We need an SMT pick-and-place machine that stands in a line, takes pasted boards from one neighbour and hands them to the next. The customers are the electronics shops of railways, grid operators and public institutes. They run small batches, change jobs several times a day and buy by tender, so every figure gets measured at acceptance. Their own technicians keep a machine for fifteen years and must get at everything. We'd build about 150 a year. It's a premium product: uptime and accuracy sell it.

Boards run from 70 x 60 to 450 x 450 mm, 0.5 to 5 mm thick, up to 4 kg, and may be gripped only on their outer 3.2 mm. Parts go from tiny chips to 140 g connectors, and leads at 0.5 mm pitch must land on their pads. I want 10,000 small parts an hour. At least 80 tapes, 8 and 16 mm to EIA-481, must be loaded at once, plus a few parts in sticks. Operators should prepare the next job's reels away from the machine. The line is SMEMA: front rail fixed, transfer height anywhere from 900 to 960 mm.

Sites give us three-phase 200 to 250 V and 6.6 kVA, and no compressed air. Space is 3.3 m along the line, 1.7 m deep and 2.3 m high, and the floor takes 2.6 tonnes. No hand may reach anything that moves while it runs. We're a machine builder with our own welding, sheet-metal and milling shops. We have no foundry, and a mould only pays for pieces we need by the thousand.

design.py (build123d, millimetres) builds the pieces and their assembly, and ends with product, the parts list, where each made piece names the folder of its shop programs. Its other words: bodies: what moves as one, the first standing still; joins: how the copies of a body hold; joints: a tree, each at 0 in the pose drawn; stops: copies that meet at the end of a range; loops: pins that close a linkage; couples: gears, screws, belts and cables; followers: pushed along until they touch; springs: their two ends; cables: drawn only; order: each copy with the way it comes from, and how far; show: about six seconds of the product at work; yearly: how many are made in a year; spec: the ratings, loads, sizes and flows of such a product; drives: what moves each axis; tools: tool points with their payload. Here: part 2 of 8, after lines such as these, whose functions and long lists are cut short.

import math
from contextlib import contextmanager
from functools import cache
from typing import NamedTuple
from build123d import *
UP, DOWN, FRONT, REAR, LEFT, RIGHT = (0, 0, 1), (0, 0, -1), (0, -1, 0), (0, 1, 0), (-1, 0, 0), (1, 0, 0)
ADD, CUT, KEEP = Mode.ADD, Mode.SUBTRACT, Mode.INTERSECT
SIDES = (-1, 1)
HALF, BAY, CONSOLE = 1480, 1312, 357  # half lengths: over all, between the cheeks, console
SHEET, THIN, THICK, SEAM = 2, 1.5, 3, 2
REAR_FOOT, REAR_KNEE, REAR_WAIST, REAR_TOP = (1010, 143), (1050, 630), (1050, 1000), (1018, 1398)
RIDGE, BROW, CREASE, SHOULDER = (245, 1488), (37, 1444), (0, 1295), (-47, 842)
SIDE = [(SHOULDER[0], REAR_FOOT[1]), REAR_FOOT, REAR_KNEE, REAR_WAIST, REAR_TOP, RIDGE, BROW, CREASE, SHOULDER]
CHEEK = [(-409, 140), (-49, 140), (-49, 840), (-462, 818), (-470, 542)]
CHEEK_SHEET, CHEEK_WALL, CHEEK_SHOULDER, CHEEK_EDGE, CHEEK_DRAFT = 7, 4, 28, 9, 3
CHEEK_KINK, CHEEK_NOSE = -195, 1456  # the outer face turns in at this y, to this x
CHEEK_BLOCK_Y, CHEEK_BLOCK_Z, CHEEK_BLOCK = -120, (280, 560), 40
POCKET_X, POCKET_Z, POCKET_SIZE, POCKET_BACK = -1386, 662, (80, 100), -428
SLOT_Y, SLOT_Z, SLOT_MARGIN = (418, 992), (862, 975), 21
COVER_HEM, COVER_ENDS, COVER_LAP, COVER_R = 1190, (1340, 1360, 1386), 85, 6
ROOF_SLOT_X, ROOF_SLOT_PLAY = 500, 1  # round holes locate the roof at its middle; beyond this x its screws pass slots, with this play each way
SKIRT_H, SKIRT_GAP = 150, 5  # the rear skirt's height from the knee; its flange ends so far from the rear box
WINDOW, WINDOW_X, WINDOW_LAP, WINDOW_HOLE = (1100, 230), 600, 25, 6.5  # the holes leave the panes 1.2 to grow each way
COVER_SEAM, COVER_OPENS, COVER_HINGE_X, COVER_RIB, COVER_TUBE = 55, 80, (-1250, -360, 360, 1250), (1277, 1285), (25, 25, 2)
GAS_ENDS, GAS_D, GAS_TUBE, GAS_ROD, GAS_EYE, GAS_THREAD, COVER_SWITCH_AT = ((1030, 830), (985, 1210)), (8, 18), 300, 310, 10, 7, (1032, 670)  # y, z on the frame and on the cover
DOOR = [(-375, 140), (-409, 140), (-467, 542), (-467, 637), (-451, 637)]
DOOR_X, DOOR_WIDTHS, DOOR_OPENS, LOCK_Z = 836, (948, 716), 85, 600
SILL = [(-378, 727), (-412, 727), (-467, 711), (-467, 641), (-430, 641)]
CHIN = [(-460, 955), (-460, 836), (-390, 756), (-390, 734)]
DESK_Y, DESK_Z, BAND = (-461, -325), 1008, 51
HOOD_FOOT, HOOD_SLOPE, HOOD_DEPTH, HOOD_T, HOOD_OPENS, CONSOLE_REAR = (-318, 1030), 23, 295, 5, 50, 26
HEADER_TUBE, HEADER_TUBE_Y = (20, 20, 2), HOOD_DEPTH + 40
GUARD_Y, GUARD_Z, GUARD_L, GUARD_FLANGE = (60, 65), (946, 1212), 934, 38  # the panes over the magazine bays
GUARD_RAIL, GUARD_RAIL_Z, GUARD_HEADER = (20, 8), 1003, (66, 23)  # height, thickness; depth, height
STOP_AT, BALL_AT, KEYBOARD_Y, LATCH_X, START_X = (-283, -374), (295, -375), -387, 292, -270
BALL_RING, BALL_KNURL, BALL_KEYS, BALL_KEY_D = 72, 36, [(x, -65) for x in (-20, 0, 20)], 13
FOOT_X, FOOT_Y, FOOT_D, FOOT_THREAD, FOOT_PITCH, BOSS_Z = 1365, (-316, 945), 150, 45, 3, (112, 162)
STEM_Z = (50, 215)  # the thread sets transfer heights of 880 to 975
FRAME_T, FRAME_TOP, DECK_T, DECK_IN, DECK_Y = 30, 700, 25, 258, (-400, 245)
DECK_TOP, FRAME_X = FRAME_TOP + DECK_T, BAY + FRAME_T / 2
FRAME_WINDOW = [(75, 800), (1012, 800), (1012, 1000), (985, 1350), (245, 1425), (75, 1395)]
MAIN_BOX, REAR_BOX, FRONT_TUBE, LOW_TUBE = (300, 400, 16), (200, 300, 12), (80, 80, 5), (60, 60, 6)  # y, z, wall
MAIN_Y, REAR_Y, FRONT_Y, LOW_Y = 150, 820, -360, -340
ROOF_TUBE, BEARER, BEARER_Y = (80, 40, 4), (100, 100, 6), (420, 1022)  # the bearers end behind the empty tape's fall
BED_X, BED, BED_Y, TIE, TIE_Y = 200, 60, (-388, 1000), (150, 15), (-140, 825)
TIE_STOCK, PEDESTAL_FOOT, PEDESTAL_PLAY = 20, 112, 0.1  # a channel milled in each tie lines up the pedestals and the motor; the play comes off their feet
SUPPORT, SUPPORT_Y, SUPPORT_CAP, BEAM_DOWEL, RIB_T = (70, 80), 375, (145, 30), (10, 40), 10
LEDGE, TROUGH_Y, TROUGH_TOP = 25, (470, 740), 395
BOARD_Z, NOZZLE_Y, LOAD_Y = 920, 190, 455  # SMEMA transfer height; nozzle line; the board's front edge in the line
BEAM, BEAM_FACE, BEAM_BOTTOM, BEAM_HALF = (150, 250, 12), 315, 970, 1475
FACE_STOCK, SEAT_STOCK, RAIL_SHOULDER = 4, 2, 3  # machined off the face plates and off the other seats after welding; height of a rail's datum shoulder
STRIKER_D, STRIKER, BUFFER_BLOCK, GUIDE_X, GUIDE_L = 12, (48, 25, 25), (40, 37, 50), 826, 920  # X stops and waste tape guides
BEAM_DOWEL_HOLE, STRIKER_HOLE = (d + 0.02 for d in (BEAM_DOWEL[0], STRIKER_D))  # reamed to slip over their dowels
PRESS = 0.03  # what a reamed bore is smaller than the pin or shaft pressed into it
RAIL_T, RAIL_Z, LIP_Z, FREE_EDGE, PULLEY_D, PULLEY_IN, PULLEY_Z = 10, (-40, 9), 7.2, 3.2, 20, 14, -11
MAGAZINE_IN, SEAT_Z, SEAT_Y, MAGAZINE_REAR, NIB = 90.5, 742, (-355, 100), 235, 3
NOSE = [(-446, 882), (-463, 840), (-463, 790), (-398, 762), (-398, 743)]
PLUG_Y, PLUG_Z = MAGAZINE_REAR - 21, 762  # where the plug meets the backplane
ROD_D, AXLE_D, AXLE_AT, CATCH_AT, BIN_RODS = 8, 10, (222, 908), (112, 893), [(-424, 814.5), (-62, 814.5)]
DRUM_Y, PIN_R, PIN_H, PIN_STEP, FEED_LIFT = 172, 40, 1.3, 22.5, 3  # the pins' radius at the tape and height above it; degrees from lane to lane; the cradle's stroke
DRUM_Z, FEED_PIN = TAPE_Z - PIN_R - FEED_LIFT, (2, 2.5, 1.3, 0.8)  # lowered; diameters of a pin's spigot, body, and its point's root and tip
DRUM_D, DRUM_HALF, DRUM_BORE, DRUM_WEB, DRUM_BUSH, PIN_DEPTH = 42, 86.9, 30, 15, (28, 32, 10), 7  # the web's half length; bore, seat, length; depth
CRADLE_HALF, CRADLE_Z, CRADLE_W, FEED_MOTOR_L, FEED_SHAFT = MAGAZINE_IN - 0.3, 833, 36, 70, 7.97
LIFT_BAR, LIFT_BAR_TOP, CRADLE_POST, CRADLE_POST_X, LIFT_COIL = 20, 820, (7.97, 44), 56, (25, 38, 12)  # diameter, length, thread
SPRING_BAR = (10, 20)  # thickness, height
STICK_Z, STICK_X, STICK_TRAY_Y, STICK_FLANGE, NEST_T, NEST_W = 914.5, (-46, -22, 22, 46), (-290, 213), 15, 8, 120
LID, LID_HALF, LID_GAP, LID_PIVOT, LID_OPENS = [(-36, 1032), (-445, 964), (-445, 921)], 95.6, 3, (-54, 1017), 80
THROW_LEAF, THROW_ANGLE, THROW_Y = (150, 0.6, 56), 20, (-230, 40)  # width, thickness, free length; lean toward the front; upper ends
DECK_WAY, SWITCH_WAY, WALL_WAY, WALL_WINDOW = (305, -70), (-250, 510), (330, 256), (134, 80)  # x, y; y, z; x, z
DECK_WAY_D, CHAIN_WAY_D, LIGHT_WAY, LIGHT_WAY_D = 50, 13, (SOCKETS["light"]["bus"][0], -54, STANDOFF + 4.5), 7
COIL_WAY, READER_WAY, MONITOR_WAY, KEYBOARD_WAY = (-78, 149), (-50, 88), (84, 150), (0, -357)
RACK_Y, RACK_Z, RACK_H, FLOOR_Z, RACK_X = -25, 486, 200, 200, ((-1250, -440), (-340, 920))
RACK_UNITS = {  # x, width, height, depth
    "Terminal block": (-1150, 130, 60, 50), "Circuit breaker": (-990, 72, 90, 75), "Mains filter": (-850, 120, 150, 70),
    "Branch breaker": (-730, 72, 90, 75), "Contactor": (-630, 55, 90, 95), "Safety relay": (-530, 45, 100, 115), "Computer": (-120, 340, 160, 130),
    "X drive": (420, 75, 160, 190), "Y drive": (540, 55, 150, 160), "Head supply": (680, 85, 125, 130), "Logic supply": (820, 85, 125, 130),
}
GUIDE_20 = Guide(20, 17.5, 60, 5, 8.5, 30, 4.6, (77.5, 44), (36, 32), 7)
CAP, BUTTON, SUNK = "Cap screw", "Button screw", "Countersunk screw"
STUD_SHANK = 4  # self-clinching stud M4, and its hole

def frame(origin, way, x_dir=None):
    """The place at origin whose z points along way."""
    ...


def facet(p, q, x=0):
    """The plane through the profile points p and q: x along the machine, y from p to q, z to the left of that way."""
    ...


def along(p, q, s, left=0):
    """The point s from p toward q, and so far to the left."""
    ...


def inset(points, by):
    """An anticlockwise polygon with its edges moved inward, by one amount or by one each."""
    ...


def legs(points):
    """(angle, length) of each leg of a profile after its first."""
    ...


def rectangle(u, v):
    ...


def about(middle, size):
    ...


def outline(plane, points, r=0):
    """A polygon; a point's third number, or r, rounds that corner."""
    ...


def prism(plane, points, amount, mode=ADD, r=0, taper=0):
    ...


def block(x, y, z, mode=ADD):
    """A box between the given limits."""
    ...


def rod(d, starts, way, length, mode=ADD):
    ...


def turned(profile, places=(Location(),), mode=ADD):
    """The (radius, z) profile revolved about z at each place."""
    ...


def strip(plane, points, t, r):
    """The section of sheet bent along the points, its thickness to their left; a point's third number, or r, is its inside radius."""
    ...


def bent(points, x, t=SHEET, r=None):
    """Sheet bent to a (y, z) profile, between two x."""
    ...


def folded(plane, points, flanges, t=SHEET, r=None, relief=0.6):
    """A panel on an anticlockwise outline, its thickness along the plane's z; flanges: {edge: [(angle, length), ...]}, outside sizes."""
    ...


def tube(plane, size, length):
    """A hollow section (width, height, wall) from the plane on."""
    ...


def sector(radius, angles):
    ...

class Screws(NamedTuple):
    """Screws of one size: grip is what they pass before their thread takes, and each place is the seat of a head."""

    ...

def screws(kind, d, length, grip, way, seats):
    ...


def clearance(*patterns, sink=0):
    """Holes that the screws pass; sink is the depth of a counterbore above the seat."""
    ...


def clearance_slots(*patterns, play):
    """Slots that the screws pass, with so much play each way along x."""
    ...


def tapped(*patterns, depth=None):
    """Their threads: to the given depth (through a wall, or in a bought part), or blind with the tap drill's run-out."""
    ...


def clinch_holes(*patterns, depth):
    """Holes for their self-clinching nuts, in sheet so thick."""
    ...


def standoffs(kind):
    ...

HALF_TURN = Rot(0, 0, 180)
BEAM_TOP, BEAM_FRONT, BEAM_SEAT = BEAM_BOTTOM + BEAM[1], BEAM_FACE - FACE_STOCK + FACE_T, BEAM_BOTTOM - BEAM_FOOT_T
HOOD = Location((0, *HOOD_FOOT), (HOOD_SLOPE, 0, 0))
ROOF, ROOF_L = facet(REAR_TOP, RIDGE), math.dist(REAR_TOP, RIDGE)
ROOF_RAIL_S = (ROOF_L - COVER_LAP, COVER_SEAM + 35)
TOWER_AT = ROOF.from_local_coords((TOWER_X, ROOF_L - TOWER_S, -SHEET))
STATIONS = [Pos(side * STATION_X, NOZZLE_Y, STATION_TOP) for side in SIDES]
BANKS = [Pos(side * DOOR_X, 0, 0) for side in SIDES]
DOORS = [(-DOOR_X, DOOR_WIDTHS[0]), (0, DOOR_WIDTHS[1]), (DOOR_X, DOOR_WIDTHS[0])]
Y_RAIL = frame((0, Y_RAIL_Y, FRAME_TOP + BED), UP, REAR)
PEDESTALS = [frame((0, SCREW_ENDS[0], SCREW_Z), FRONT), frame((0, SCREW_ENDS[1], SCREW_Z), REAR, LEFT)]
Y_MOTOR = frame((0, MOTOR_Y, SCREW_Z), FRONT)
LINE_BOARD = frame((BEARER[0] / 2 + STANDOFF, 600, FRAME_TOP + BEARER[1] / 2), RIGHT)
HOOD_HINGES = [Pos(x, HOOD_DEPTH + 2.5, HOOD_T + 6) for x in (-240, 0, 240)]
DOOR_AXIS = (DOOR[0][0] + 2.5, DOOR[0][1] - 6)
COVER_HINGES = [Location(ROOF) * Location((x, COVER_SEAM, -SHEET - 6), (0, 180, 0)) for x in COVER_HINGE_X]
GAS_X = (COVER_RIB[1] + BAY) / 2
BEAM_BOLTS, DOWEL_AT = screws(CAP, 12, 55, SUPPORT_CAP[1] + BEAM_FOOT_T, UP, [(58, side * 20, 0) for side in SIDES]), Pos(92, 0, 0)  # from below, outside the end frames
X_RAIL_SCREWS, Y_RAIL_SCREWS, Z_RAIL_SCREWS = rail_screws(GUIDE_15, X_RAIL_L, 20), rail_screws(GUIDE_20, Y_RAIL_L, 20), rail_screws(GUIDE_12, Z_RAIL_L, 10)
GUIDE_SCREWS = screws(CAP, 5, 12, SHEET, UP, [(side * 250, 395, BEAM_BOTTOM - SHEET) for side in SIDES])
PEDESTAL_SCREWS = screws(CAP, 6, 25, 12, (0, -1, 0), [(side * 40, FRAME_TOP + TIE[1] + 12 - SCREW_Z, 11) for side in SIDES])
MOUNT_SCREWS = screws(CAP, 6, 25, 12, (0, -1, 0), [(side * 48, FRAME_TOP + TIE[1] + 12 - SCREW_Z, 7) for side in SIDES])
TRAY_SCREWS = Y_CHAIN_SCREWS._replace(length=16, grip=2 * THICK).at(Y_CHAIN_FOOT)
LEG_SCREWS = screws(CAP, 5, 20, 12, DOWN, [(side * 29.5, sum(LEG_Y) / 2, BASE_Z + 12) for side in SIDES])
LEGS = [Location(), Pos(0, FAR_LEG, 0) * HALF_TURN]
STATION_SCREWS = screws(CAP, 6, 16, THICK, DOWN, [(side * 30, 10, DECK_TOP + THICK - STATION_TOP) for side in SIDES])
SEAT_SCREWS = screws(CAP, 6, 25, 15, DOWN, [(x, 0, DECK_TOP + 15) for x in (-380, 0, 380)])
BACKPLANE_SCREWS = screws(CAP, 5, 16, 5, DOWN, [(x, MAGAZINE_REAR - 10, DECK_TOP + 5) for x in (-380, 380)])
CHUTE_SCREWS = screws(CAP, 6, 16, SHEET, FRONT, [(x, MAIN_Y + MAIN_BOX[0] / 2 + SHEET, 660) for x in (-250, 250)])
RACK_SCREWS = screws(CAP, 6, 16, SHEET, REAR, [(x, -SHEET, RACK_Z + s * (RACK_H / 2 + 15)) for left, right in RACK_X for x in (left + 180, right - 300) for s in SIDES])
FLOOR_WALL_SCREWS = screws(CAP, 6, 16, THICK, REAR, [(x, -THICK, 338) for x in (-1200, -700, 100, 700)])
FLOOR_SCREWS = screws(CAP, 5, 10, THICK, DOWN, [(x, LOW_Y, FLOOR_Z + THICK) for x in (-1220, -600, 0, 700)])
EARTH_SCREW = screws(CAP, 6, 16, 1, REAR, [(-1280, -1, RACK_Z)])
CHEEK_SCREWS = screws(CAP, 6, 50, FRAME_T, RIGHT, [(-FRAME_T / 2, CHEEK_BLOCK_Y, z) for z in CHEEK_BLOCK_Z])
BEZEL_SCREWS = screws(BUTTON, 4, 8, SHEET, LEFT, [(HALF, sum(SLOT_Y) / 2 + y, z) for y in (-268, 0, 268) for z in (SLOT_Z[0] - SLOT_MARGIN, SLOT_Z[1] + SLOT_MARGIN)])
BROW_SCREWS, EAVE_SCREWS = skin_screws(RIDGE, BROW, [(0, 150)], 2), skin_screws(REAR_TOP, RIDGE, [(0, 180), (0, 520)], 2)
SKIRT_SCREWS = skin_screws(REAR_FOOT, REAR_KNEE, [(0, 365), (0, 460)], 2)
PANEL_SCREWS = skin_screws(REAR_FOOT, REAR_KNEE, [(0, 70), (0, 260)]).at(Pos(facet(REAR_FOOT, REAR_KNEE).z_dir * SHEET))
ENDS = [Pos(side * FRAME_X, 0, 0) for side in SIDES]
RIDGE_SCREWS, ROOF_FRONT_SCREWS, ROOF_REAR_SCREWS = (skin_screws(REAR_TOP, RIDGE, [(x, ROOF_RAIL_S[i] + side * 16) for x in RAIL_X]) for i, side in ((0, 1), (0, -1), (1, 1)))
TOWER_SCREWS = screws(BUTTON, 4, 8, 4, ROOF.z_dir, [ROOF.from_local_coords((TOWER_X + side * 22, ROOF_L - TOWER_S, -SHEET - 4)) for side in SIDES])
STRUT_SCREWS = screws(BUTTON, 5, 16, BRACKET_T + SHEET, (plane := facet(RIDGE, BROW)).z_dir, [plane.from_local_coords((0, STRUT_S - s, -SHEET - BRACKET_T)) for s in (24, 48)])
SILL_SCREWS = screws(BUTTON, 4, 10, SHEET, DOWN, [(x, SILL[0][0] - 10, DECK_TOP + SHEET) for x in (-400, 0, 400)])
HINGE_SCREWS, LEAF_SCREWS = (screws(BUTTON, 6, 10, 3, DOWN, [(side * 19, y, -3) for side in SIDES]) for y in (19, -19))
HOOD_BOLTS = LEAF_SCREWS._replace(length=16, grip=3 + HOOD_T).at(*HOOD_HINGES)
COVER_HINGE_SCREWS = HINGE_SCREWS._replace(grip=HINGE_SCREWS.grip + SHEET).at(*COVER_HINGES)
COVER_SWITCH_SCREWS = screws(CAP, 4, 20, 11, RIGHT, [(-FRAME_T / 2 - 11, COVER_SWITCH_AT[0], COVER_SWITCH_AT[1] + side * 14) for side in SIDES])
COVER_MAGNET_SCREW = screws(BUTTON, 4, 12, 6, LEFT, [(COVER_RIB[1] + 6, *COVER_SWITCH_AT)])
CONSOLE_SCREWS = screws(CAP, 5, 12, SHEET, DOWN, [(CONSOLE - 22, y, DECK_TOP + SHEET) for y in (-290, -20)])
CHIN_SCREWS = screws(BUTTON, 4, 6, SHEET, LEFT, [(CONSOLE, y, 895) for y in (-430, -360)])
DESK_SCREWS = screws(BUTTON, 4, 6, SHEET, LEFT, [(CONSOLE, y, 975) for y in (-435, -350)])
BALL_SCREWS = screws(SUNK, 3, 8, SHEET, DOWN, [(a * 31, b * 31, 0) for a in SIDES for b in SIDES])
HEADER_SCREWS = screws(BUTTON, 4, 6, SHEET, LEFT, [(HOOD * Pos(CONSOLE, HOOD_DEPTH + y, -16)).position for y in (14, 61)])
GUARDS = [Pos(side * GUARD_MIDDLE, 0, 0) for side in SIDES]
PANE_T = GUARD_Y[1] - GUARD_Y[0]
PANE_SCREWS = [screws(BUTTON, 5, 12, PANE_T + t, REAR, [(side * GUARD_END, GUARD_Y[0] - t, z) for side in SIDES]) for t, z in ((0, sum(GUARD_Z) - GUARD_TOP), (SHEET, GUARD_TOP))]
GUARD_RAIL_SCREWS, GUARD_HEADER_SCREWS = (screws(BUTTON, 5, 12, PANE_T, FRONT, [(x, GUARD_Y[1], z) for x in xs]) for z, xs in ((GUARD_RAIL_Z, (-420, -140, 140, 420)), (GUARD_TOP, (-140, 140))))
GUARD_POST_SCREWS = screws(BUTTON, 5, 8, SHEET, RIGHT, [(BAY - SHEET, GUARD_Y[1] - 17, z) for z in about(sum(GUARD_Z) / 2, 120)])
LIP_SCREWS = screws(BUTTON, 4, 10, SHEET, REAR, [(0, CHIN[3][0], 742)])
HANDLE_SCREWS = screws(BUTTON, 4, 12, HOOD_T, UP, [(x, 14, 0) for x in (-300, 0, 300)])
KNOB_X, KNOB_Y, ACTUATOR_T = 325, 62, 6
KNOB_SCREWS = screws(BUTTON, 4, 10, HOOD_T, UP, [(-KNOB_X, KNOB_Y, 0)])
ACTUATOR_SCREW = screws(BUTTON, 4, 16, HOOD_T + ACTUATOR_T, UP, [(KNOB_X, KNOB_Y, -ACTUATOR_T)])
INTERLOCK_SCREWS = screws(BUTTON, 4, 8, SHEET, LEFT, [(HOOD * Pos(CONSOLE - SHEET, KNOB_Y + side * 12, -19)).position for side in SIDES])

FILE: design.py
SWITCH_SCREWS = screws(BUTTON, 4, 10, 3, REAR, [(POCKET_X + s * 24, POCKET_BACK, POCKET_Z + s * 24) for s in SIDES])

ROD_AT = [AXLE_AT, CATCH_AT, *BIN_RODS]
BAR_AT = (NOSE[4][0] + THIN + 6, 752)
THROW_LEAVES = [Location((0, y, STICK_Z - THIN), (THROW_ANGLE, 0, 0)) for y in THROW_Y]
THROW_BAR = Pos(0, THROW_LEAF[1], -THROW_LEAF[2] - SPRING_BAR[1] / 2)
THROW_BARS = [at * THROW_BAR for at in THROW_LEAVES]
SIDE_SCREWS = screws(SUNK, 3, 10, THICK, RIGHT, [(-MAGAZINE_IN - THICK, *p) for p in (*ROD_AT, BAR_AT)])
SPRING_BAR_SCREWS = screws(SUNK, 3, 10, THICK, RIGHT, [(-MAGAZINE_IN - THICK, SPRING_BAR[0] / 2, side * 5) for side in SIDES])
THROW_SCREWS = screws(BUTTON, 3, 6, THROW_LEAF[1], REAR, [(x, -THROW_LEAF[1], 5) for x in (-66, -22, 22, 66)])
NOSE_SCREWS = screws(BUTTON, 3, 6, THIN, REAR, [(side * 35, NOSE[4][0], BAR_AT[1]) for side in SIDES])
DRUM, LIFT_COIL_AT = frame((0, DRUM_Y, DRUM_Z), RIGHT), Pos(0, DRUM_Y, LIFT_BAR_TOP - LIFT_BAR)
FEED_MOTOR, DRUM_STUB = (DRUM * Pos(0, 0, z) for z in (THICK - CRADLE_HALF + FEED_MOTOR_L, CRADLE_HALF - THICK - DRUM_BUSH[2]))
FEED_MOTOR_SCREWS = screws(SUNK, 3, 8, THICK, RIGHT, [(-CRADLE_HALF, DRUM_Y, DRUM_Z + side * 9) for side in SIDES])
LIFT_BAR_SCREWS = SPRING_BAR_SCREWS.at(Pos(0, DRUM_Y - SPRING_BAR[0] / 2, LIFT_BAR_TOP - LIFT_BAR / 2))
CRADLE_SCREWS = screws(BUTTON, 4, 10, THICK, DOWN, [(side * CRADLE_POST_X, DRUM_Y, CRADLE_Z + THICK) for side in (-1, 0, 1)])
DRUM_SCREW = screws("Rod set screw", 6, 12, 0, FRONT, [(0, FEED_SHAFT / 2 + 12, -1.5)])
PLUG_SCREWS = screws(SUNK, 3, 8, THICK, RIGHT, [(-MAGAZINE_IN - THICK, y, PLUG_Z) for y in (196, 208)])
COLLAR_SCREWS = screws(SUNK, 3, 6, THICK, RIGHT, [(-MAGAZINE_IN - THICK, y, 870) for y in (-430, -375, -345)])
LID_FRAME_SCREWS = screws(SUNK, 3, 6, THICK, RIGHT, [(-MAGAZINE_IN - THICK, *p) for p in ((-100, 886), (-100, 830), (-56, 830))])
LID_PIVOT_SCREWS = Screws("Lid pivot", 4, 5, 0, [frame((side * MAGAZINE_IN, *LID_PIVOT), (side, 0, 0)) for side in SIDES])


def mirrored(pattern):
    """The same screws on the other side of x = 0."""
    flip = lambda v: (-v.X, v.Y, v.Z)
    return pattern._replace(places=[frame(flip(p.position), flip(p.z_axis.direction)) for p in pattern.places])


def within(pattern, x):
    return pattern._replace(places=[p for p in pattern.places if x[0] < p.position.X < x[1]])


def pane_screws(end):
    """Those at the inner or the outer end of the right bay's pane."""
    return [p._replace(places=[p.places[end]]).at(GUARDS[1]) for p in PANE_SCREWS]


def door_hinges(width):
    return [Location((side * (width / 2 - 110), *DOOR_AXIS), (0, 180, 0)) for side in (-1, 0, 1)]


def door_eyes(x, width):
    """The eyes of a door's two stay wires and its earth lead, each as (on the frame, on a side flange of the door); an eye's y is the way its wire leaves."""
    flange = lambda side, s: Location(facet(DOOR[2], DOOR[1])) * frame((x + side * (width / 2 - SHEET), s, 12), (-side, 0, 0), (0, 0, side))
    stays = [(frame((x + side * (width / 2 - 40), FRONT_Y, FRAME_TOP - FRONT_TUBE[1]), DOWN), flange(side, 120)) for side in SIDES]
    return [*stays, (frame((x + width / 2 - 70, LOW_Y - LOW_TUBE[0] / 2, FLOOR_Z - 30), FRONT), flange(1, 360) * HALF_TURN)]


STAY_SCREWS, BOND_SCREWS = (Screws(BUTTON, 4, 8, 1, [at * Pos(0, 0, 1) for door in DOORS for at, _ in door_eyes(*door)[part]]) for part in (slice(2), slice(2, 3)))


def belt_motor(length):
    return frame((length / 2 - PULLEY_IN, -RAIL_T, PULLEY_Z), REAR)


def unit_screws(name):
    x, width, height, depth = RACK_UNITS[name]
    return screws(CAP, 4, 8, 3, REAR, [(x, RACK_Y - 3, RACK_Z + side * (height / 2 + 9)) for side in SIDES])


# ---------------------------------------------------------------- base

@cache
def make_end_frame():
    side, cheek = inset(SIDE, SHEET), inset(CHEEK, CHEEK_WALL + 2.5)
    bottom = BOSS_Z[1]
    toe, heel = (along(p, q, (bottom - p[1]) * math.dist(p, q) / (q[1] - p[1])) for p, q in ((cheek[0], cheek[4]), (side[1], side[2])))
    face = Plane.YZ.offset(-FRAME_T / 2)
    with BuildPart() as plate:
        prism(face, [toe, heel, side[2], side[3], (*side[4], 8), side[5], (*side[6], 8), side[7], side[8], (side[8][0], cheek[2][1]), (*cheek[3], CHEEK_SHOULDER - 4), cheek[4]], FRAME_T)
        prism(face, FRAME_WINDOW, FRAME_T, CUT, r=30)
        prism(face, rectangle((350, 670), (280, 660)), FRAME_T, CUT, r=40)
        rod(70, [(-FRAME_T / 2, *SWITCH_WAY)], RIGHT, FRAME_T, CUT)  # way of the main switch's cables
        clearance(CHEEK_SCREWS)
        tapped(BROW_SCREWS, EAVE_SCREWS, SKIRT_SCREWS, PANEL_SCREWS, COVER_SWITCH_SCREWS)
        tapped(GUARD_POST_SCREWS.at(ENDS[0]), mirrored(GUARD_POST_SCREWS.at(ENDS[0])))
        tapped(*[screws(CAP, 6, GAS_THREAD, 0, (-side, 0, 0), [(side * FRAME_T / 2, *GAS_ENDS[0])]) for side in SIDES])
    return plate.part


def cross_member(size, y, top):
    tube(Plane((-BAY, y, top - size[1] / 2), x_dir=REAR, z_dir=RIGHT), size, 2 * BAY)


@cache
def make_main_box():
    with BuildPart() as box:
        cross_member(MAIN_BOX, MAIN_Y, FRAME_TOP)
        tapped(RACK_SCREWS, FLOOR_WALL_SCREWS, EARTH_SCREW, CHUTE_SCREWS.at(*BANKS), TRAY_SCREWS, depth=MAIN_BOX[2])
        rod(10.5, [(0, MAIN_Y, FRAME_TOP - MAIN_BOX[1])], UP, MAIN_BOX[2], CUT)  # vent
    return box.part


@cache
def make_rear_box():
    with BuildPart() as box:
        cross_member(REAR_BOX, REAR_Y, FRAME_TOP)
        rod(10.5, [(0, REAR_Y, FRAME_TOP - REAR_BOX[1])], UP, REAR_BOX[2], CUT)  # vent
    return box.part


@cache
def make_front_tube():
    with BuildPart() as member:
        cross_member(FRONT_TUBE, FRONT_Y, FRAME_TOP)
        tapped(STAY_SCREWS, depth=FRONT_TUBE[2])
        rod(6.5, [(0, FRONT_Y, FRAME_TOP - FRONT_TUBE[1])], UP, FRONT_TUBE[2], CUT)  # vent
    return member.part


@cache
def make_low_tube():
    with BuildPart() as member:
        cross_member(LOW_TUBE, LOW_Y, FLOOR_Z)
        tapped(FLOOR_SCREWS, BOND_SCREWS, HINGE_SCREWS.at(*[Pos(x, 0, 0) * at for x, width in DOORS for at in door_hinges(width)]), depth=LOW_TUBE[2])
    return member.part


def roof_rail_place(s):
    return Location(ROOF) * Pos(0, s, ROOF_TUBE[1] / 2)


@cache
def make_roof_rail():
    with BuildPart() as member:
        tube(Plane.YZ.offset(-BAY), ROOF_TUBE, 2 * BAY)
        tapped(*[p.at(roof_rail_place(ROOF_RAIL_S[0]).inverse()) for p in (RIDGE_SCREWS, ROOF_FRONT_SCREWS)], depth=ROOF_TUBE[2])
        tapped(COVER_HINGE_SCREWS.at(roof_rail_place(ROOF_RAIL_S[1]).inverse()), depth=ROOF_TUBE[2])
    return member.part


@cache
def make_roof_rib():
    outer, inner = inset(SIDE, [0 if corner == RIDGE else 0.5 for corner in SIDE]), inset(SIDE, 34)
    root = COVER_LAP - ROOF_TUBE[0] / 2
    back = [along(RIDGE, REAR_TOP, root, -0.5), (*outer[5], 8), (*outer[6], 8), outer[7], along(outer[7], outer[8], 90)]
    belly = [along(inner[7], inner[8], 86), inner[7], (*inner[6], 20), inner[5], along(RIDGE, REAR_TOP, root, -34)]
    with BuildPart() as rib:
        prism(Plane.YZ.offset(-RIB_T / 2), back + belly, RIB_T)
        tapped(STRUT_SCREWS)
    return rib.part


def deck(side):
    bank, station = BANKS[side > 0], STATIONS[side > 0]
    with BuildPart() as plate:
        block((side * DECK_IN, side * BAY), DECK_Y, (FRAME_TOP, DECK_TOP))
        tapped(SEAT_SCREWS.at(*[bank * Pos(0, y, 0) for y in SEAT_Y]), BACKPLANE_SCREWS.at(bank), SILL_SCREWS.at(bank), STATION_SCREWS.at(station), CONSOLE_SCREWS if side > 0 else mirrored(CONSOLE_SCREWS))
        rod(DECK_WAY_D, [(side * DECK_WAY[0], DECK_WAY[1], FRAME_TOP)], UP, DECK_T, CUT)
    return plate.part


@cache
def make_right_deck():
    return deck(1)


@cache
def make_left_deck():
    return deck(-1)


@cache
def make_bed_bar():
    with BuildPart() as bar:
        block(about(0, BED), BED_Y, (FRAME_TOP, FRAME_TOP + BED + RAIL_SHOULDER))
        block((-GUIDE_20.width / 2, BED / 2), BED_Y, (FRAME_TOP + BED, FRAME_TOP + BED + RAIL_SHOULDER), CUT)
        tapped(Y_RAIL_SCREWS.at(Y_RAIL), LIP_SCREWS)
    return bar.part


def bed_tie(y, *patterns):
    with BuildPart() as tie:
        block(about(0, 2 * BED_X - BED), about(y, TIE[0]), (FRAME_TOP, FRAME_TOP + TIE_STOCK))
        block(about(0, PEDESTAL_FOOT), about(y, TIE[0]), (FRAME_TOP + TIE[1], FRAME_TOP + TIE_STOCK), CUT)
        tapped(*patterns, depth=TIE[1])
    return tie.part


@cache
def make_front_tie():
    return bed_tie(TIE_Y[0], PEDESTAL_SCREWS.at(PEDESTALS[0]))


@cache
def make_rear_tie():
    return bed_tie(TIE_Y[1], PEDESTAL_SCREWS.at(PEDESTALS[1]), MOUNT_SCREWS.at(Y_MOTOR))


@cache
def make_bearer():
    with BuildPart() as member:
        tube(Plane((0, BEARER_Y[0], FRAME_TOP + BEARER[1] / 2), x_dir=RIGHT, z_dir=REAR), BEARER, BEARER_Y[1] - BEARER_Y[0])
        tapped(LEG_SCREWS.at(*[Pos(0, LOAD_Y, BOARD_Z) * leg for leg in LEGS]), standoffs("node").at(LINE_BOARD), depth=BEARER[2])
    return member.part


@cache
def make_beam_support():
    with BuildPart() as post:
        block(about(0, SUPPORT[0]), about(SUPPORT_Y, SUPPORT[1]), (FRAME_WINDOW[0][1], BEAM_SEAT - SUPPORT_CAP[1]))
    return post.part


def beam_joint_plate(z, dowel_hole):
    with BuildPart() as plate:
        block((-SUPPORT[0] / 2, SUPPORT_CAP[0] - SUPPORT[0] / 2), about(0, SUPPORT[1]), z)
        clearance(BEAM_BOLTS)
        rod(dowel_hole, [DOWEL_AT.position], UP, BEAM_BOLTS.grip, CUT)
    return plate.part


@cache
def make_support_cap():
    return beam_joint_plate((0, SUPPORT_CAP[1]), BEAM_DOWEL[0] - PRESS)


@cache
def make_beam_foot():
    return beam_joint_plate((SUPPORT_CAP[1], BEAM_BOLTS.grip), BEAM_DOWEL_HOLE)


@cache
def make_foot_boss():
    height, bore = BOSS_Z[1] - BOSS_Z[0], FOOT_THREAD / 2
    with BuildPart() as boss:
        turned([(bore, 0), (49, 0), (50, 1), (50, height - 1), (49, height), (bore, height)])
    return boss.part


@cache
def make_foot_pad():
    with BuildPart() as pad:
        turned([(0, 0), (FOOT_D / 2 - 2, 0), (FOOT_D / 2, 2), (FOOT_D / 2, 20), (FOOT_D / 2 - 3, 23), (0, 23)])
    return pad.part


@cache
def make_foot_stem():
    with BuildPart() as stem:
        turned([(0, 23), (28, 23), (28, 30), (20, 32), (20, 48), (FOOT_THREAD / 2, STEM_Z[0]), (FOOT_THREAD / 2, STEM_Z[1] - 2), (FOOT_THREAD / 2 - 2, STEM_Z[1]), (0, STEM_Z[1])])
        with BuildSketch(Plane.XY.offset(30)):
            RegularPolygon(27, 6)
        extrude(amount=14)
    return stem.part


def nut(d, flats, height):
    with BuildPart() as body:
        with BuildSketch():
            RegularPolygon(flats / 2, 6, major_radius=False)
        extrude(amount=height)
        turned([(d / 2, 0), (flats / 2, 0), (0.6 * flats, height / 6), (0.6 * flats, height * 5 / 6), (flats / 2, height), (d / 2, height)], mode=KEEP)
    return body.part


@cache
def lock_nut(d, flats, height):
    with BuildPart() as body:
        add(nut(d, flats, height))
        turned([(d / 2, height), (0.47 * flats, height), (0.4 * flats, height + 1.8), (d / 2, height + 1.8)])
    return body.part


@cache
def make_flange_nut():
    with BuildPart() as body:
        add([lock_nut(4, 7, 3.2), ring(4, 12, 0.8)])
    return body.part


@cache
def make_foot_nut():
    return nut(FOOT_THREAD, 75, 22)

@cache
def make_chute():
    wall = MAIN_Y + MAIN_BOX[0] / 2
    profile = [(wall + SHEET, 680), (wall + SHEET, 630), (620, 400)]
    with BuildPart() as chute:
        folded(facet(profile[2], profile[1]), rectangle(about(0, 940), (0, math.dist(*profile[1:]))), {1: [(-90, 50)], 2: legs(profile[::-1]), 3: [(-90, 50)]})
        clearance(CHUTE_SCREWS)
    return chute.part


@cache
def make_trough_ledge():
    with BuildPart() as bar:
        block(about(0, LEDGE), (TROUGH_Y[0], FOOT_Y[1] - 60), (BOSS_Z[1], BOSS_Z[1] + LEDGE))
    return bar.part


@cache
def make_waste_trough():
    """Closes the recessed lower back, and slides out to be emptied."""
    (front, rear), low = TROUGH_Y, BOSS_Z[1] + LEDGE
    with BuildPart() as trough:
        bent([(front, TROUGH_TOP), (front, low), (rear, low), (rear, TROUGH_TOP)], about(0, 2 * BAY - 8), r=COVER_R)
        fillet(trough.edges().filter_by(Axis.Y).group_by(Axis.Z)[-1], 10)
    return trough.part


@cache
def make_tape_guide():
    """Hangs under the beam, and turns the empty tape down to the chute."""
    with BuildPart() as guide:
        bent([(410, BEAM_BOTTOM), (300, BEAM_BOTTOM), (355, 880), (355, 780)], about(0, GUIDE_L))
        clearance(GUIDE_SCREWS)
    return guide.part


# ---------------------------------------------------------------- covers

def side_panel():
    """The left one; its front flanges are the upper cheek."""
    y, z = SHOULDER
    relief = [(y + 3 * SHEET, z), (y + 3 * SHEET, z - SHEET), (y, z - SHEET)]
    with BuildPart() as panel:
        folded(Plane.YZ.offset(-HALF), SIDE + relief, {0: [(90, 20)], **{edge: [(90, HALF - BAY - 1)] for edge in range(1, 8)}})
        prism(Plane.YZ.offset(-HALF), rectangle(SLOT_Y, SLOT_Z), SHEET, CUT, r=3)
        clearance(mirrored(BEZEL_SCREWS), *[p.at(ENDS[0]) for p in (BROW_SCREWS, EAVE_SCREWS, SKIRT_SCREWS, PANEL_SCREWS)])
    return panel.part


@cache
def make_left_side_panel():
    return side_panel()


@cache
def make_right_side_panel():
    with BuildPart() as panel:
        add(mirror(make_left_side_panel(), Plane.YZ, mode=Mode.PRIVATE))
    return panel.part


@cache
def make_slot_bezel():
    face, rim = Plane.YZ.offset(HALF - SHEET - THICK), SLOT_MARGIN + 12
    with BuildPart() as bezel:
        prism(face, inset(rectangle(SLOT_Y, SLOT_Z), [-rim, -14, -rim, -14]), THICK, r=8)
        prism(face, inset(rectangle(SLOT_Y, SLOT_Z), 1), THICK, CUT, r=3)
        clinch_holes(BEZEL_SCREWS, depth=THICK)
    return bezel.part


def cheek_body(side, wall, past=60):
    """The lower cheek's outside, or with wall its inside, run on past its open bottom, rear and inner rim."""
    low, rear, top, shoulder, knee = CHEEK
    toe, tail = along(low, knee, -past), along(top, shoulder, -past)
    profile = [toe, (tail[0], toe[1]), tail, shoulder, knee]
    lean = CHEEK_DRAFT / (HALF - BAY)
    plan = inset([(BAY - 2 * past, knee[0] - past), (CHEEK_NOSE - (HALF - CHEEK_NOSE) * past / (CHEEK_KINK - knee[0]), knee[0] - past), (HALF, CHEEK_KINK), (HALF, 2 * past), (BAY - 2 * past, 2 * past)], wall)
    with BuildPart() as body:
        sections = []
        for x in (BAY - past, HALF + 1):
            points = inset(profile, wall + lean * (x - BAY))
            sections.append(outline(Plane.YZ.offset(side * x), [*points[:3], (*points[3], CHEEK_SHOULDER - wall), points[4]]))
        loft(sections, ruled=True)
        prism(Plane.XY, [(side * x, y) for x, y in plan], 1000, KEEP)
        rim = [e for e in body.edges() if min(side * v.X for v in e.vertices()) > CHEEK_NOSE - 12 and e.length > 5 and e.center().Z > low[1] and e.center().Y < rear[0]]
        front_and_top = [e for e in rim if e.center().Y < CHEEK_KINK - 20 or e.center().Z > shoulder[1] - 20]
        fillet([e for e in front_and_top if abs(e.tangent_at(0.5).Z * (e.center().Y - CHEEK_KINK)) + abs(e.tangent_at(0.5).Y) > 0.5], CHEEK_EDGE - wall)
    return body.part


def pocket_outline(play=0):
    return inset(rectangle(about(POCKET_X, POCKET_SIZE[0]), about(POCKET_Z, POCKET_SIZE[1])), play)


def cheek(side):
    with BuildPart() as shell:
        add(cheek_body(side, 0))
        add(cheek_body(side, CHEEK_WALL), mode=CUT)
        block((side * BAY, side * (HALF + 5)), (-500, CHEEK[1][0]), (CHEEK[0][1], 900), KEEP)
        if side < 0:
            prism(Plane.XZ.offset(-POCKET_BACK), pocket_outline(), 60, CUT, r=6)
    return shell.part


@cache
def make_left_cheek():
    return cheek(-1)


@cache
def make_right_cheek():
    return cheek(1)


@cache
def make_cheek_block():
    with BuildPart() as bar:
        block((0, HALF - CHEEK_WALL - BAY - FRAME_T), about(0, CHEEK_BLOCK), about(0, CHEEK_BLOCK))
        tapped(CHEEK_SCREWS._replace(places=[frame((-FRAME_T, 0, 0), LEFT)]))
    return bar.part


@cache
def make_switch_pocket():
    with BuildPart() as pocket:
        prism(Plane.XZ.offset(-POCKET_BACK - 3), pocket_outline(0.05), 60, r=6)
        add(cheek_body(-1, 0), mode=KEEP)
        prism(Plane.XZ.offset(-POCKET_BACK), pocket_outline(2), 60, CUT, r=4)
        rod(12, [(POCKET_X, POCKET_BACK, POCKET_Z)], REAR, 3, CUT)
        clearance(SWITCH_SCREWS)
    return pocket.part


@cache
def make_main_switch():
    with BuildPart() as switch:
        block(about(POCKET_X, 62), (POCKET_BACK + 3, POCKET_BACK + 65), about(POCKET_Z, 62))
        rod(8, [(POCKET_X, POCKET_BACK + 3, POCKET_Z)], FRONT, 16)
        tapped(SWITCH_SCREWS, depth=8)
    return switch.part


@cache
def make_switch_handle():
    bore = 7.99 / 2  # a light push fit
    with BuildPart() as handle:
        turned([(bore, 0), (29, 0), (29, 12), (26, 15), (0, 15), (0, 10.5), (bore, 10.5)])
        prism(Plane.XY.offset(15), rectangle(about(0, 12), about(0, 52)), 16, r=4)
    return handle.part


def upper_cover(x):
    skin = inset(SIDE, -SHEET)
    hem = along(skin[7], skin[8], (CREASE[1] - COVER_HEM) * math.dist(CREASE, SHOULDER) / (CREASE[1] - SHOULDER[1]))
    bent([along(skin[5], skin[4], COVER_LAP - 1), skin[5], skin[6], skin[7], hem], x, r=COVER_R)
    clearance(within(RIDGE_SCREWS, x))


@cache
def make_right_upper_cover():
    low, mid, top = COVER_ENDS
    with BuildPart() as cover:
        upper_cover((CONSOLE + 2 * SEAM, top))
        prism(Plane.XZ.offset(-60), [(low - 2, COVER_HEM - 10), (top + 9, COVER_HEM - 10), (top + 9, BROW[1] - 6), (top, BROW[1] - 6), (mid, CREASE[1])], 100, CUT)
        clearance(BROW_SCREWS.at(ENDS[1]))
    return cover.part


@cache
def make_left_upper_cover():
    with BuildPart() as cover:
        add(mirror(make_right_upper_cover(), Plane.YZ, mode=Mode.PRIVATE))
    return cover.part


@cache
def make_middle_cover():
    with BuildPart() as cover:
        upper_cover((-CONSOLE, CONSOLE))
        clearance(STRUT_SCREWS)
        prism(facet(RIDGE, BROW).offset(-SHEET), rectangle(about(MONITOR_WAY[0], 36), about(MONITOR_WAY[1], 24)), SHEET, CUT, r=6)  # way of the monitor's cables
    return cover.part


WINDOWS = [(ROOF, 330), (facet(REAR_WAIST, REAR_TOP), 200)]
WINDOW_STUDS = [Pos(WINDOW[0] * i / 4, side * (WINDOW[1] + WINDOW_LAP) / 2, -SHEET) for i in range(-2, 3) for side in SIDES]


def panes(plane, s):
    return [Location(plane) * Pos(side * WINDOW_X, s, 0) for side in SIDES]


def window_openings(plane, s):
    for at in panes(plane, s):
        prism(Plane(at).offset(-SHEET), rectangle(about(0, WINDOW[0]), about(0, WINDOW[1])), SHEET, CUT, r=10)
        rod(STUD_SHANK, [(at * stud).position for stud in WINDOW_STUDS], plane.z_dir, SHEET, CUT)


@cache
def make_rear_roof():
    on_rails = ROOF_FRONT_SCREWS, ROOF_REAR_SCREWS, COVER_HINGE_SCREWS
    with BuildPart() as roof:
        prism(ROOF.offset(-SHEET), rectangle(about(0, 2 * COVER_ENDS[2]), (COVER_SEAM + 1, ROOF_RAIL_S[0] - 1)), SHEET, r=2)
        window_openings(*WINDOWS[0])
        clearance(*[within(p, (-ROOF_SLOT_X, ROOF_SLOT_X)) for p in on_rails])
        for end in ((-HALF, -ROOF_SLOT_X), (ROOF_SLOT_X, HALF)):
            clearance_slots(*[within(p, end) for p in (*on_rails, EAVE_SCREWS.at(*ENDS))], play=ROOF_SLOT_PLAY)
        clinch_holes(TOWER_SCREWS, depth=SHEET)
        rod(14, [TOWER_AT], ROOF.z_dir, SHEET, CUT)
    return roof.part


PULL_AT, PULL = 750, (220, 44)


@cache
def make_rear_cover():
    skin = inset(SIDE, -SHEET)
    with BuildPart() as cover:
        bent([along(skin[2], skin[3], 2), (*skin[3], 36), skin[4], along(REAR_TOP, RIDGE, COVER_SEAM - 1, -SHEET)], about(0, 2 * COVER_ENDS[2]), r=COVER_R)
        window_openings(*WINDOWS[1])
        prism(Plane.XZ.offset(-REAR_KNEE[0] - SHEET), rectangle(about(0, PULL[0]), about(PULL_AT, PULL[1])), SHEET, CUT, r=6)
        clinch_holes(LEAF_SCREWS.at(*COVER_HINGES), depth=SHEET)
    return cover.part


@cache
def make_cover_rib():
    (y, z), inner, low = GAS_ENDS[1], inset(SIDE, COVER_TUBE[1]), REAR_KNEE[1] + 10
    top, end = along(REAR_TOP, RIDGE, COVER_SEAM - 10), along(REAR_TOP, RIDGE, COVER_SEAM - 10, 20)
    points = [(REAR_KNEE[0], low), (*REAR_WAIST, 40), (*REAR_TOP, 8), top, end, (y - 14, z - 10, 20), inner[3], (inner[3][0], low, 3)]
    with BuildPart() as rib:
        prism(Plane.YZ.offset(COVER_RIB[0]), points, COVER_RIB[1] - COVER_RIB[0])
        tapped(COVER_MAGNET_SCREW, screws(CAP, 6, GAS_THREAD, 0, LEFT, [(COVER_RIB[1], y, z)]), depth=COVER_RIB[1] - COVER_RIB[0])
    return rib.part


@cache
def make_cover_tube():
    with BuildPart() as member:
        tube(Plane((-COVER_RIB[0], 0, COVER_TUBE[1] / 2), x_dir=REAR, z_dir=RIGHT), COVER_TUBE, 2 * COVER_RIB[0])
    return member.part


def gas_spring_end(d, length):
    """z runs from the eye toward the other end."""
    rod(16, [(-GAS_EYE / 2, 0, 0)], RIGHT, GAS_EYE)
    rod(GAS_D[0], [(0, 0, 0)], UP, 20)
    rod(d, [(0, 0, 20)], UP, length - 20)
    rod(8.1, [(-GAS_EYE / 2, 0, 0)], RIGHT, GAS_EYE, CUT)


@cache
def make_gas_spring_tube():
    with BuildPart() as body:
        gas_spring_end(GAS_D[1], GAS_TUBE)
        rod(GAS_D[0] + 0.06, [(0, 0, GAS_TUBE)], DOWN, GAS_TUBE - 25, CUT)
    return body.part


@cache
def make_gas_spring_rod():
    with BuildPart() as body:
        gas_spring_end(GAS_D[0], GAS_ROD)
    return body.part


GAS_SPACER = BAY - GAS_X - GAS_EYE / 2 - 0.1


@cache
def make_pivot_screw():
    grip = GAS_SPACER + GAS_EYE + 0.2
    with BuildPart() as screw:
        turned([(0, -GAS_THREAD), (3, -GAS_THREAD), (3, 0), (4, 0), (4, grip), (6.5, grip), (6.5, grip + 5), (0, grip + 5)])
        with BuildSketch(Plane.XY.offset(grip + 5)):
            RegularPolygon(2, 6, major_radius=False)
        extrude(amount=-3, mode=CUT)
    return screw.part


@cache
def make_cover_switch():
    with BuildPart() as switch:
        prism(Plane.YZ.offset(-FRAME_T / 2 - 16), rectangle(about(COVER_SWITCH_AT[0], 24), about(COVER_SWITCH_AT[1], 42)), 16, r=2)
        clearance(COVER_SWITCH_SCREWS, sink=5)
    return switch.part


@cache
def make_rear_pull():
    face, opening = Plane.XZ.offset(-REAR_KNEE[0] - SHEET), rectangle(about(0, PULL[0]), about(PULL_AT, PULL[1]))
    with BuildPart() as pull:
        prism(face.offset(-2), inset(opening, -8), 2, r=8)
        prism(face, inset(opening, 0.3), 14, r=6)
        prism(face.offset(-2), inset(opening, 2.5), 14, CUT, r=4)
    return pull.part


@cache
def make_rear_skirt():
    """Between the end frames its lower edge turns forward to the rear box, so no hand reaches the table from below."""
    plane, length = facet(REAR_FOOT, REAR_KNEE).offset(-SHEET), math.dist(REAR_FOOT, REAR_KNEE)
    root, corner = (along(REAR_KNEE, REAR_FOOT, s) for s in (SKIRT_H, SKIRT_H + 2 * SHEET))
    with BuildPart() as skirt:
        prism(plane, rectangle(about(0, 2 * COVER_ENDS[2]), (length - SKIRT_H, length - 2)), SHEET, r=2)
        bent([root, corner, (REAR_Y + REAR_BOX[0] / 2 + SKIRT_GAP, corner[1])], about(0, 2 * (BAY - SKIRT_GAP)))
        clearance(SKIRT_SCREWS.at(*ENDS))
    return skirt.part


@cache
def make_window():
    with BuildPart() as pane:
        prism(Plane.XY, rectangle(*(about(0, size + 2 * WINDOW_LAP) for size in WINDOW)), THICK, r=12)
        rod(WINDOW_HOLE, [stud.position for stud in WINDOW_STUDS], UP, SHEET + THICK, CUT)
    return pane.part


@cache
def make_guard_pane():
    """A fixed guard between the reels and the carriage. Tapes and sticks pass under it, and a magazine's feeders clear it by 5 on their way out."""
    with BuildPart() as pane:
        prism(Plane.XZ.offset(-GUARD_Y[1]), rectangle(about(0, GUARD_L), GUARD_Z), PANE_T, r=4)
        rod(WINDOW_HOLE, [(at.position.X, GUARD_Y[0], at.position.Z) for p in (*PANE_SCREWS, GUARD_RAIL_SCREWS, GUARD_HEADER_SCREWS) for at in p.places], REAR, PANE_T, CUT)
    return pane.part


@cache
def make_guard_rail():
    with BuildPart() as rail:
        block(about(0, GUARD_L), (GUARD_Y[0] - GUARD_RAIL[1], GUARD_Y[0]), about(GUARD_RAIL_Z, GUARD_RAIL[0]))
        tapped(GUARD_RAIL_SCREWS, depth=GUARD_RAIL[1])
    return rail.part


@cache
def make_guard_header():
    """Stiffens the pane's top, and shuts the gap to the upper cover."""
    (depth, height), corner = GUARD_HEADER, (GUARD_Y[0], GUARD_Z[1])
    with BuildPart() as header:
        bent([(corner[0], corner[1] - height), corner, (corner[0] - depth, corner[1])], about(0, GUARD_L))
        clearance(PANE_SCREWS[1])
        clinch_holes(GUARD_HEADER_SCREWS, depth=SHEET)
    return header.part


@cache
def make_guard_post():
    back = GUARD_Y[1] + SHEET
    with BuildPart() as post:
        extrude(strip(Plane.XY.offset(GUARD_Z[0]), [(BAY, back - GUARD_FLANGE), (BAY, back), (BAY - GUARD_FLANGE, back)], SHEET, SHEET), GUARD_Z[1] - GUARD_Z[0], dir=UP)
        clearance(GUARD_POST_SCREWS)
        clinch_holes(*pane_screws(1), depth=SHEET)
    return post.part


@cache
def make_sill():
    with BuildPart() as sill:
        bent(SILL, about(0, 2 * (BAY - SEAM)), r=COVER_R)
        clearance(SILL_SCREWS.at(*BANKS))
        for side in SIDES:
            block(about(side * BED_X, BED + 4), (BED_Y[0] - 2, SILL[0][0]), about(DECK_TOP, 10), CUT)
            prism(facet(SILL[1], SILL[2]).offset(-10), rectangle(about(side * (CONSOLE + SEAM), SEAM), (-40, 3)), 25, CUT)  # slits beside the console
        for x, _ in DOORS:  # the locks' tongues turn into these slots
            block(about(x, 76), (DOOR[2][0] + 19.9, DOOR[2][0] + 24), (SILL[3][1], SILL[3][1] + SHEET), CUT)
    return sill.part


def door(width):
    with BuildPart() as panel:
        folded(facet(DOOR[2], DOOR[1]), rectangle(about(0, width), (0, math.dist(DOOR[1], DOOR[2]))), {0: [(-a, s) for a, s in legs(DOOR[1:])], 1: [(90, 20)], 2: legs(DOOR[2::-1]), 3: [(90, 20)]})
        rod(19.3, [(0, DOOR[2][0], LOCK_Z)], REAR, SHEET, CUT)
        clinch_holes(LEAF_SCREWS.at(*door_hinges(width)), depth=SHEET)
        turned(rectangle((0, STUD_SHANK / 2), (-SHEET, 0)), [at for _, at in door_eyes(0, width)], CUT)
    return panel.part


@cache
def make_outer_door():
    return door(DOOR_WIDTHS[0])


@cache
def make_middle_door():
    return door(DOOR_WIDTHS[1])


def hinge(moving, opens):
    """A leaf of a hinge; the pin runs along x, and a lug on the moving leaf stops on the fixed one."""
    with BuildPart() as leaf:
        if moving:
            block((-30, 30), (-30, -6.5), (-6, -3))
            block((-14.9, 14.9), (-7, 0), (-6, -3))
            rod(12, [(-14.9, 0, 0)], RIGHT, 29.8)
            rod(6.1, [(-15, 0, 0)], RIGHT, 30, CUT)
            prism(Plane(Rot(opens, 0, 0) * frame((-5, 0, 0), RIGHT)), rectangle((4, 12), (-3, 1)), 10)
            clearance(LEAF_SCREWS)
        else:
            block((-30, 30), (0, 30), (-6, -3))
            rod(12, [(-30, 0, 0)], RIGHT, 60)
            block((-15, 15), (-7, 6.5), (-7, 7), CUT)
            rod(6, [(-15, 0, 0)], RIGHT, 30)
            clearance(HINGE_SCREWS)
    return leaf.part


@cache
def make_hinge_base():
    return hinge(False, 0)


@cache
def make_door_hinge_leaf():
    return hinge(True, DOOR_OPENS)


@cache
def make_hood_hinge_leaf():
    return hinge(True, HOOD_OPENS)


@cache
def make_cover_hinge_leaf():
    return hinge(True, COVER_OPENS)


@cache
def make_lock_body():
    """z runs into the door from its face."""
    with BuildPart() as lock:
        turned([(6.05, -4), (11, -4), (13, -2), (13, 0), (9.5, 0), (9.5, 19.8), (6.05, 19.8)])
        prism(Plane.XY.offset(10), sector(8.3, (-20, 110)), 5.2, CUT)
    return lock.part


TONGUE_SCREWS = screws(BUTTON, 4, 8, 2.5, DOWN, [(0, 0, 22.5)])


@cache
def make_lock_barrel():
    with BuildPart() as barrel:
        rod(12, [(0, 0, -4.5)], UP, 24.5)
        prism(Plane.XY.offset(10.1), sector(8, (-20, 20)), 5)
        block(about(0, 1.6), about(0, 8), (-4.5, 5), CUT)
        tapped(TONGUE_SCREWS, depth=7)
    return barrel.part


@cache
def make_lock_tongue():
    with BuildPart() as tongue:
        prism(Plane.XY.offset(20), rectangle((-8, 8), (-49, 9)), 2.5, r=4)
        clearance(TONGUE_SCREWS)
    return tongue.part


@cache
def make_lock_nut():
    return nut(19, 24, 4)


# ---------------------------------------------------------------- console

@cache
def make_right_console_side():
    top = (CONSOLE_REAR, HOOD_FOOT[1] + (CONSOLE_REAR - HOOD_FOOT[0]) * math.tan(math.radians(HOOD_SLOPE)))
    nose, under = CHIN[0][0] + 5, DESK_Z - 5
    wing = [*rectangle((CONSOLE_REAR, GUARD_Y[1]), GUARD_Z)[:3], (CONSOLE_REAR + 6, GUARD_Z[1])]  # its flange carries the bay's pane
    points = [(-375, DECK_TOP), (CONSOLE_REAR, DECK_TOP), *wing, top, HOOD_FOOT, (HOOD_FOOT[0], under), (nose, under), (nose, CHIN[1][1] + 2), (CHIN[2][0] + 15, CHIN[2][1] - 6)]
    with BuildPart() as wall:
        folded(Plane((CONSOLE - SHEET, 0, 0), x_dir=FRONT, z_dir=LEFT), [(-y, z) for y, z in points[::-1]], {7: [(-90, GUARD_FLANGE - SHEET)], 10: [(90, 32)]})
        clinch_holes(*pane_screws(0), depth=SHEET)
        clearance(CONSOLE_SCREWS, INTERLOCK_SCREWS)
        prism(Plane(HOOD * frame((CONSOLE - 2 * SHEET, HEADER_TUBE_Y, 0), RIGHT)), rectangle(about(0, HEADER_TUBE[0] + 4), (1 - HEADER_TUBE[1], 5)), SHEET, CUT, r=2)
        clinch_holes(CHIN_SCREWS, DESK_SCREWS, HEADER_SCREWS, depth=SHEET)
    return wall.part


@cache
def make_left_console_side():
    with BuildPart() as wall:
        add(mirror(make_right_console_side(), Plane.YZ, mode=Mode.PRIVATE))
    return wall.part


@cache
def make_console_front():
    with BuildPart() as front:
        folded(facet(CHIN[0], CHIN[1]), rectangle(about(0, 2 * CONSOLE), (0, math.dist(CHIN[0], CHIN[1]))), {1: [(90, 118)], 2: legs(CHIN), 3: [(90, 118)]})
        clearance(CHIN_SCREWS, mirrored(CHIN_SCREWS), LIP_SCREWS.at(*[Pos(side * BED_X, 0, 0) for side in SIDES]))
    return front.part


USB_X, BAND_Z = (-326, -309), DESK_Z - 20


@cache
def make_desk():
    with BuildPart() as desk:
        folded(Plane((0, 0, DESK_Z), x_dir=RIGHT, z_dir=DOWN), rectangle(about(0, 2 * CONSOLE), (-DESK_Y[1], -DESK_Y[0])), {0: [(-90, 13)], 1: [(90, BAND)], 2: [(90, BAND)], 3: [(90, BAND)]})
        clearance(DESK_SCREWS, mirrored(DESK_SCREWS))
        rod(22.3, [(*STOP_AT, DESK_Z)], DOWN, SHEET, CUT)
        ball = Pos(*BALL_AT, DESK_Z)
        rod(BALL_RING + 0.6, [ball.position], DOWN, SHEET, CUT)
        rod(BALL_KEY_D + 0.6, [ball.position + p for p in BALL_KEYS], DOWN, SHEET, CUT)
        clearance(BALL_SCREWS.at(ball))
        rod(10.5, [(*KEYBOARD_WAY, DESK_Z)], DOWN, SHEET, CUT)  # keyboard lead
        rod(12.3, [(START_X, DESK_Y[0], BAND_Z)], REAR, SHEET, CUT)
        block((USB_X[0] - 8, USB_X[1] + 8), (DESK_Y[0], DESK_Y[0] + SHEET), about(BAND_Z, 8), CUT)
    return desk.part


@cache
def make_hood_header():
    with BuildPart() as header:
        folded(Plane(HOOD * frame((0, HOOD_DEPTH + 5, HOOD_T), DOWN)), rectangle(about(0, 2 * CONSOLE), (-66, 0)), {1: [(90, 30)], 3: [(90, 30)]})
        clearance(HEADER_SCREWS, mirrored(HEADER_SCREWS))
        for side in SIDES:  # the bends are slotted where the tube's ends lie, and welded there
            prism(Plane(HOOD * Pos(side * (CONSOLE - 3), HEADER_TUBE_Y, -1)), rectangle(about(0, 8), about(0, HEADER_TUBE[0])), HOOD_T + 2, CUT)
        clinch_holes(HINGE_SCREWS.at(*[HOOD * at for at in HOOD_HINGES]), depth=SHEET)
    return header.part


@cache
def make_header_tube():
    """Takes the hinges' 15 Nm to the header's end flanges, at 6 MPa."""
    with BuildPart() as member:
        tube(Plane((SHEET - CONSOLE, HEADER_TUBE_Y, HOOD_T - SHEET - HEADER_TUBE[1] / 2), x_dir=REAR, z_dir=RIGHT), HEADER_TUBE, 2 * (CONSOLE - SHEET))
    return member.part


@cache
def make_hood():
    with BuildPart() as pane:
        prism(Plane.XY, rectangle(about(0, 2 * CONSOLE - 4), (0, HOOD_DEPTH)), HOOD_T, r=3)
        clearance(HANDLE_SCREWS, KNOB_SCREWS, ACTUATOR_SCREW, HOOD_BOLTS)
    return pane.part


@cache
def make_hood_handle():
    with BuildPart() as handle:
        with BuildSketch(Plane.YZ):
            with BuildLine():
                Polyline((-14, HOOD_T + 2), (-14, 1), (-0.5, 1), (-0.5, HOOD_T), (34, HOOD_T), (34, HOOD_T + 2))
                ThreePointArc((34, HOOD_T + 2), (10, HOOD_T + 16), (-14, HOOD_T + 2))
            make_face()
        extrude(amount=CONSOLE - 4, both=True)
        tapped(HANDLE_SCREWS)
    return handle.part


@cache
def make_hood_button():
    with BuildPart() as button:
        turned([(0, 0), (14.5, 0), (15, 0.5), (15, 10), (13, 12), (0, 12)])
        tapped(KNOB_SCREWS._replace(places=[frame((0, 0, -HOOD_T), DOWN)]))
    return button.part


@cache
def make_hood_switch():
    with BuildPart() as switch:
        prism(Plane(HOOD * frame((CONSOLE - 2 * SHEET, KNOB_Y, -19), LEFT)), rectangle(about(0, 36), about(0, 16)), 42, r=2)
        tapped(INTERLOCK_SCREWS, depth=8)
    return switch.part


@cache
def make_console_latch():
    with BuildPart() as latch:
        prism(Plane.XY, rectangle(about(0, 72), about(0, 54)), 4, r=5)
        prism(Plane.XY.offset(1.5), rectangle(about(0, 56), about(0, 36)), 3, CUT, r=4)
        block((-24, 4), about(0, 28), (1, 4.5))
    return latch.part


@cache
def make_keyboard():
    gap, pitch = 2.9, 18.4
    fields = [  # in pitches: left and front edge, width and depth of a key; columns, rows
        (0, 0, 1.4, 1.2, 3, 1), (4.2, 0, 6.6, 1.2, 1, 1), (10.8, 0, 1.4, 1.2, 3, 1), (0, 1.2, 2.5, 1.05, 1, 1), (2.5, 1.2, 1, 1.05, 10, 1), (12.5, 1.2, 2.5, 1.05, 1, 1),
        (0, 2.25, 1, 1.05, 15, 3), (0, 5.4, 1, 0.6, 15, 1), (15.4, 0, 1, 1.2, 3, 1), (16.4, 1.2, 1, 1.05, 1, 1), (15.4, 3.3, 1, 1.05, 3, 2), (15.4, 5.4, 1, 0.6, 3, 1),
        (18.8, 0, 2, 1.2, 2, 1), (18.8, 1.2, 1, 1.05, 4, 4), (18.8, 5.4, 1, 0.6, 4, 1),
    ]
    with BuildPart() as keyboard:
        prism(Plane.XY, rectangle(about(0, 430), about(0, 115)), 7, r=6)
        for left, front, width, depth, columns, rows in fields:
            with Locations(((left + width * columns / 2 - 11.4) * pitch, (front + depth * rows / 2 - 3) * pitch, 8)):
                with GridLocations(width * pitch, depth * pitch, columns, rows):
                    Box(width * pitch - gap, depth * pitch - gap, 2)
    return keyboard.part


@cache
def make_trackball_housing():
    """It hangs under the desk; its knurled ring and three keys stand through."""
    rim = BALL_RING / 2
    with BuildPart() as housing:
        prism(Plane.XY.offset(-22), rectangle(about(0, BALL_RING + 4), (-74, rim + 2)), 22 - SHEET, r=5)
        turned([(0, -SHEET), (rim, -SHEET), (rim, 6), (rim - 4, 9), (26, 9), (24, 7.5), (0, 7.5)])
        with BuildSketch(Plane.XY.offset(2)):
            with PolarLocations(rim + 0.5, BALL_KNURL):
                Circle(1.8)
        extrude(amount=7, mode=CUT)
        with Locations((0, 0, 4)):
            Sphere(22.1, mode=CUT)
        turned([(0, -SHEET), (BALL_KEY_D / 2, -SHEET), (BALL_KEY_D / 2, 4), (BALL_KEY_D / 2 - 2, 5.5), (0, 5.5)], [Pos(*p) for p in BALL_KEYS])
        tapped(BALL_SCREWS, depth=8)
    return housing.part


@cache
def make_trackball():
    with BuildPart() as ball:
        with Locations((0, 0, 4)):
            Sphere(22)
    return ball.part


@cache
def make_stop_body():
    with BuildPart() as body:
        turned([(0, -42), (10.5, -42), (10.5, -14), (11, -14), (11, 1), (15, 1), (15, 16), (13, 16), (13, 22), (0, 22)])
    return body.part


@cache
def make_stop_head():
    with BuildPart() as head:
        turned([(0, 22), (19, 22), (19, 41), (17, 45), (8, 47), (0, 47)])
    return head.part


@cache
def make_stop_disc():
    return ring(22.3, 62, 1)


@cache
def make_stop_nut():
    return nut(22, 28, 5)


@cache
def make_start_button():
    with BuildPart() as button:
        turned([(0, -20), (6, -20), (6, 0), (10, 0), (10, 3), (8, 5), (0, 5)])
    return button.part


@cache
def make_button_nut():
    return nut(12, 15, 3)


@cache
def make_usb_socket():
    with BuildPart() as socket:
        block((USB_X[0] - 12, USB_X[1] + 12), (SHEET, 20), about(0, 16))
        block((USB_X[0] - 7.8, USB_X[1] + 7.8), (0, SHEET), about(0, 7.6))
        for x in USB_X:  # USB type A
            block(about(x, 12.5), (0, 9), about(0, 5.1), CUT)
    return socket.part
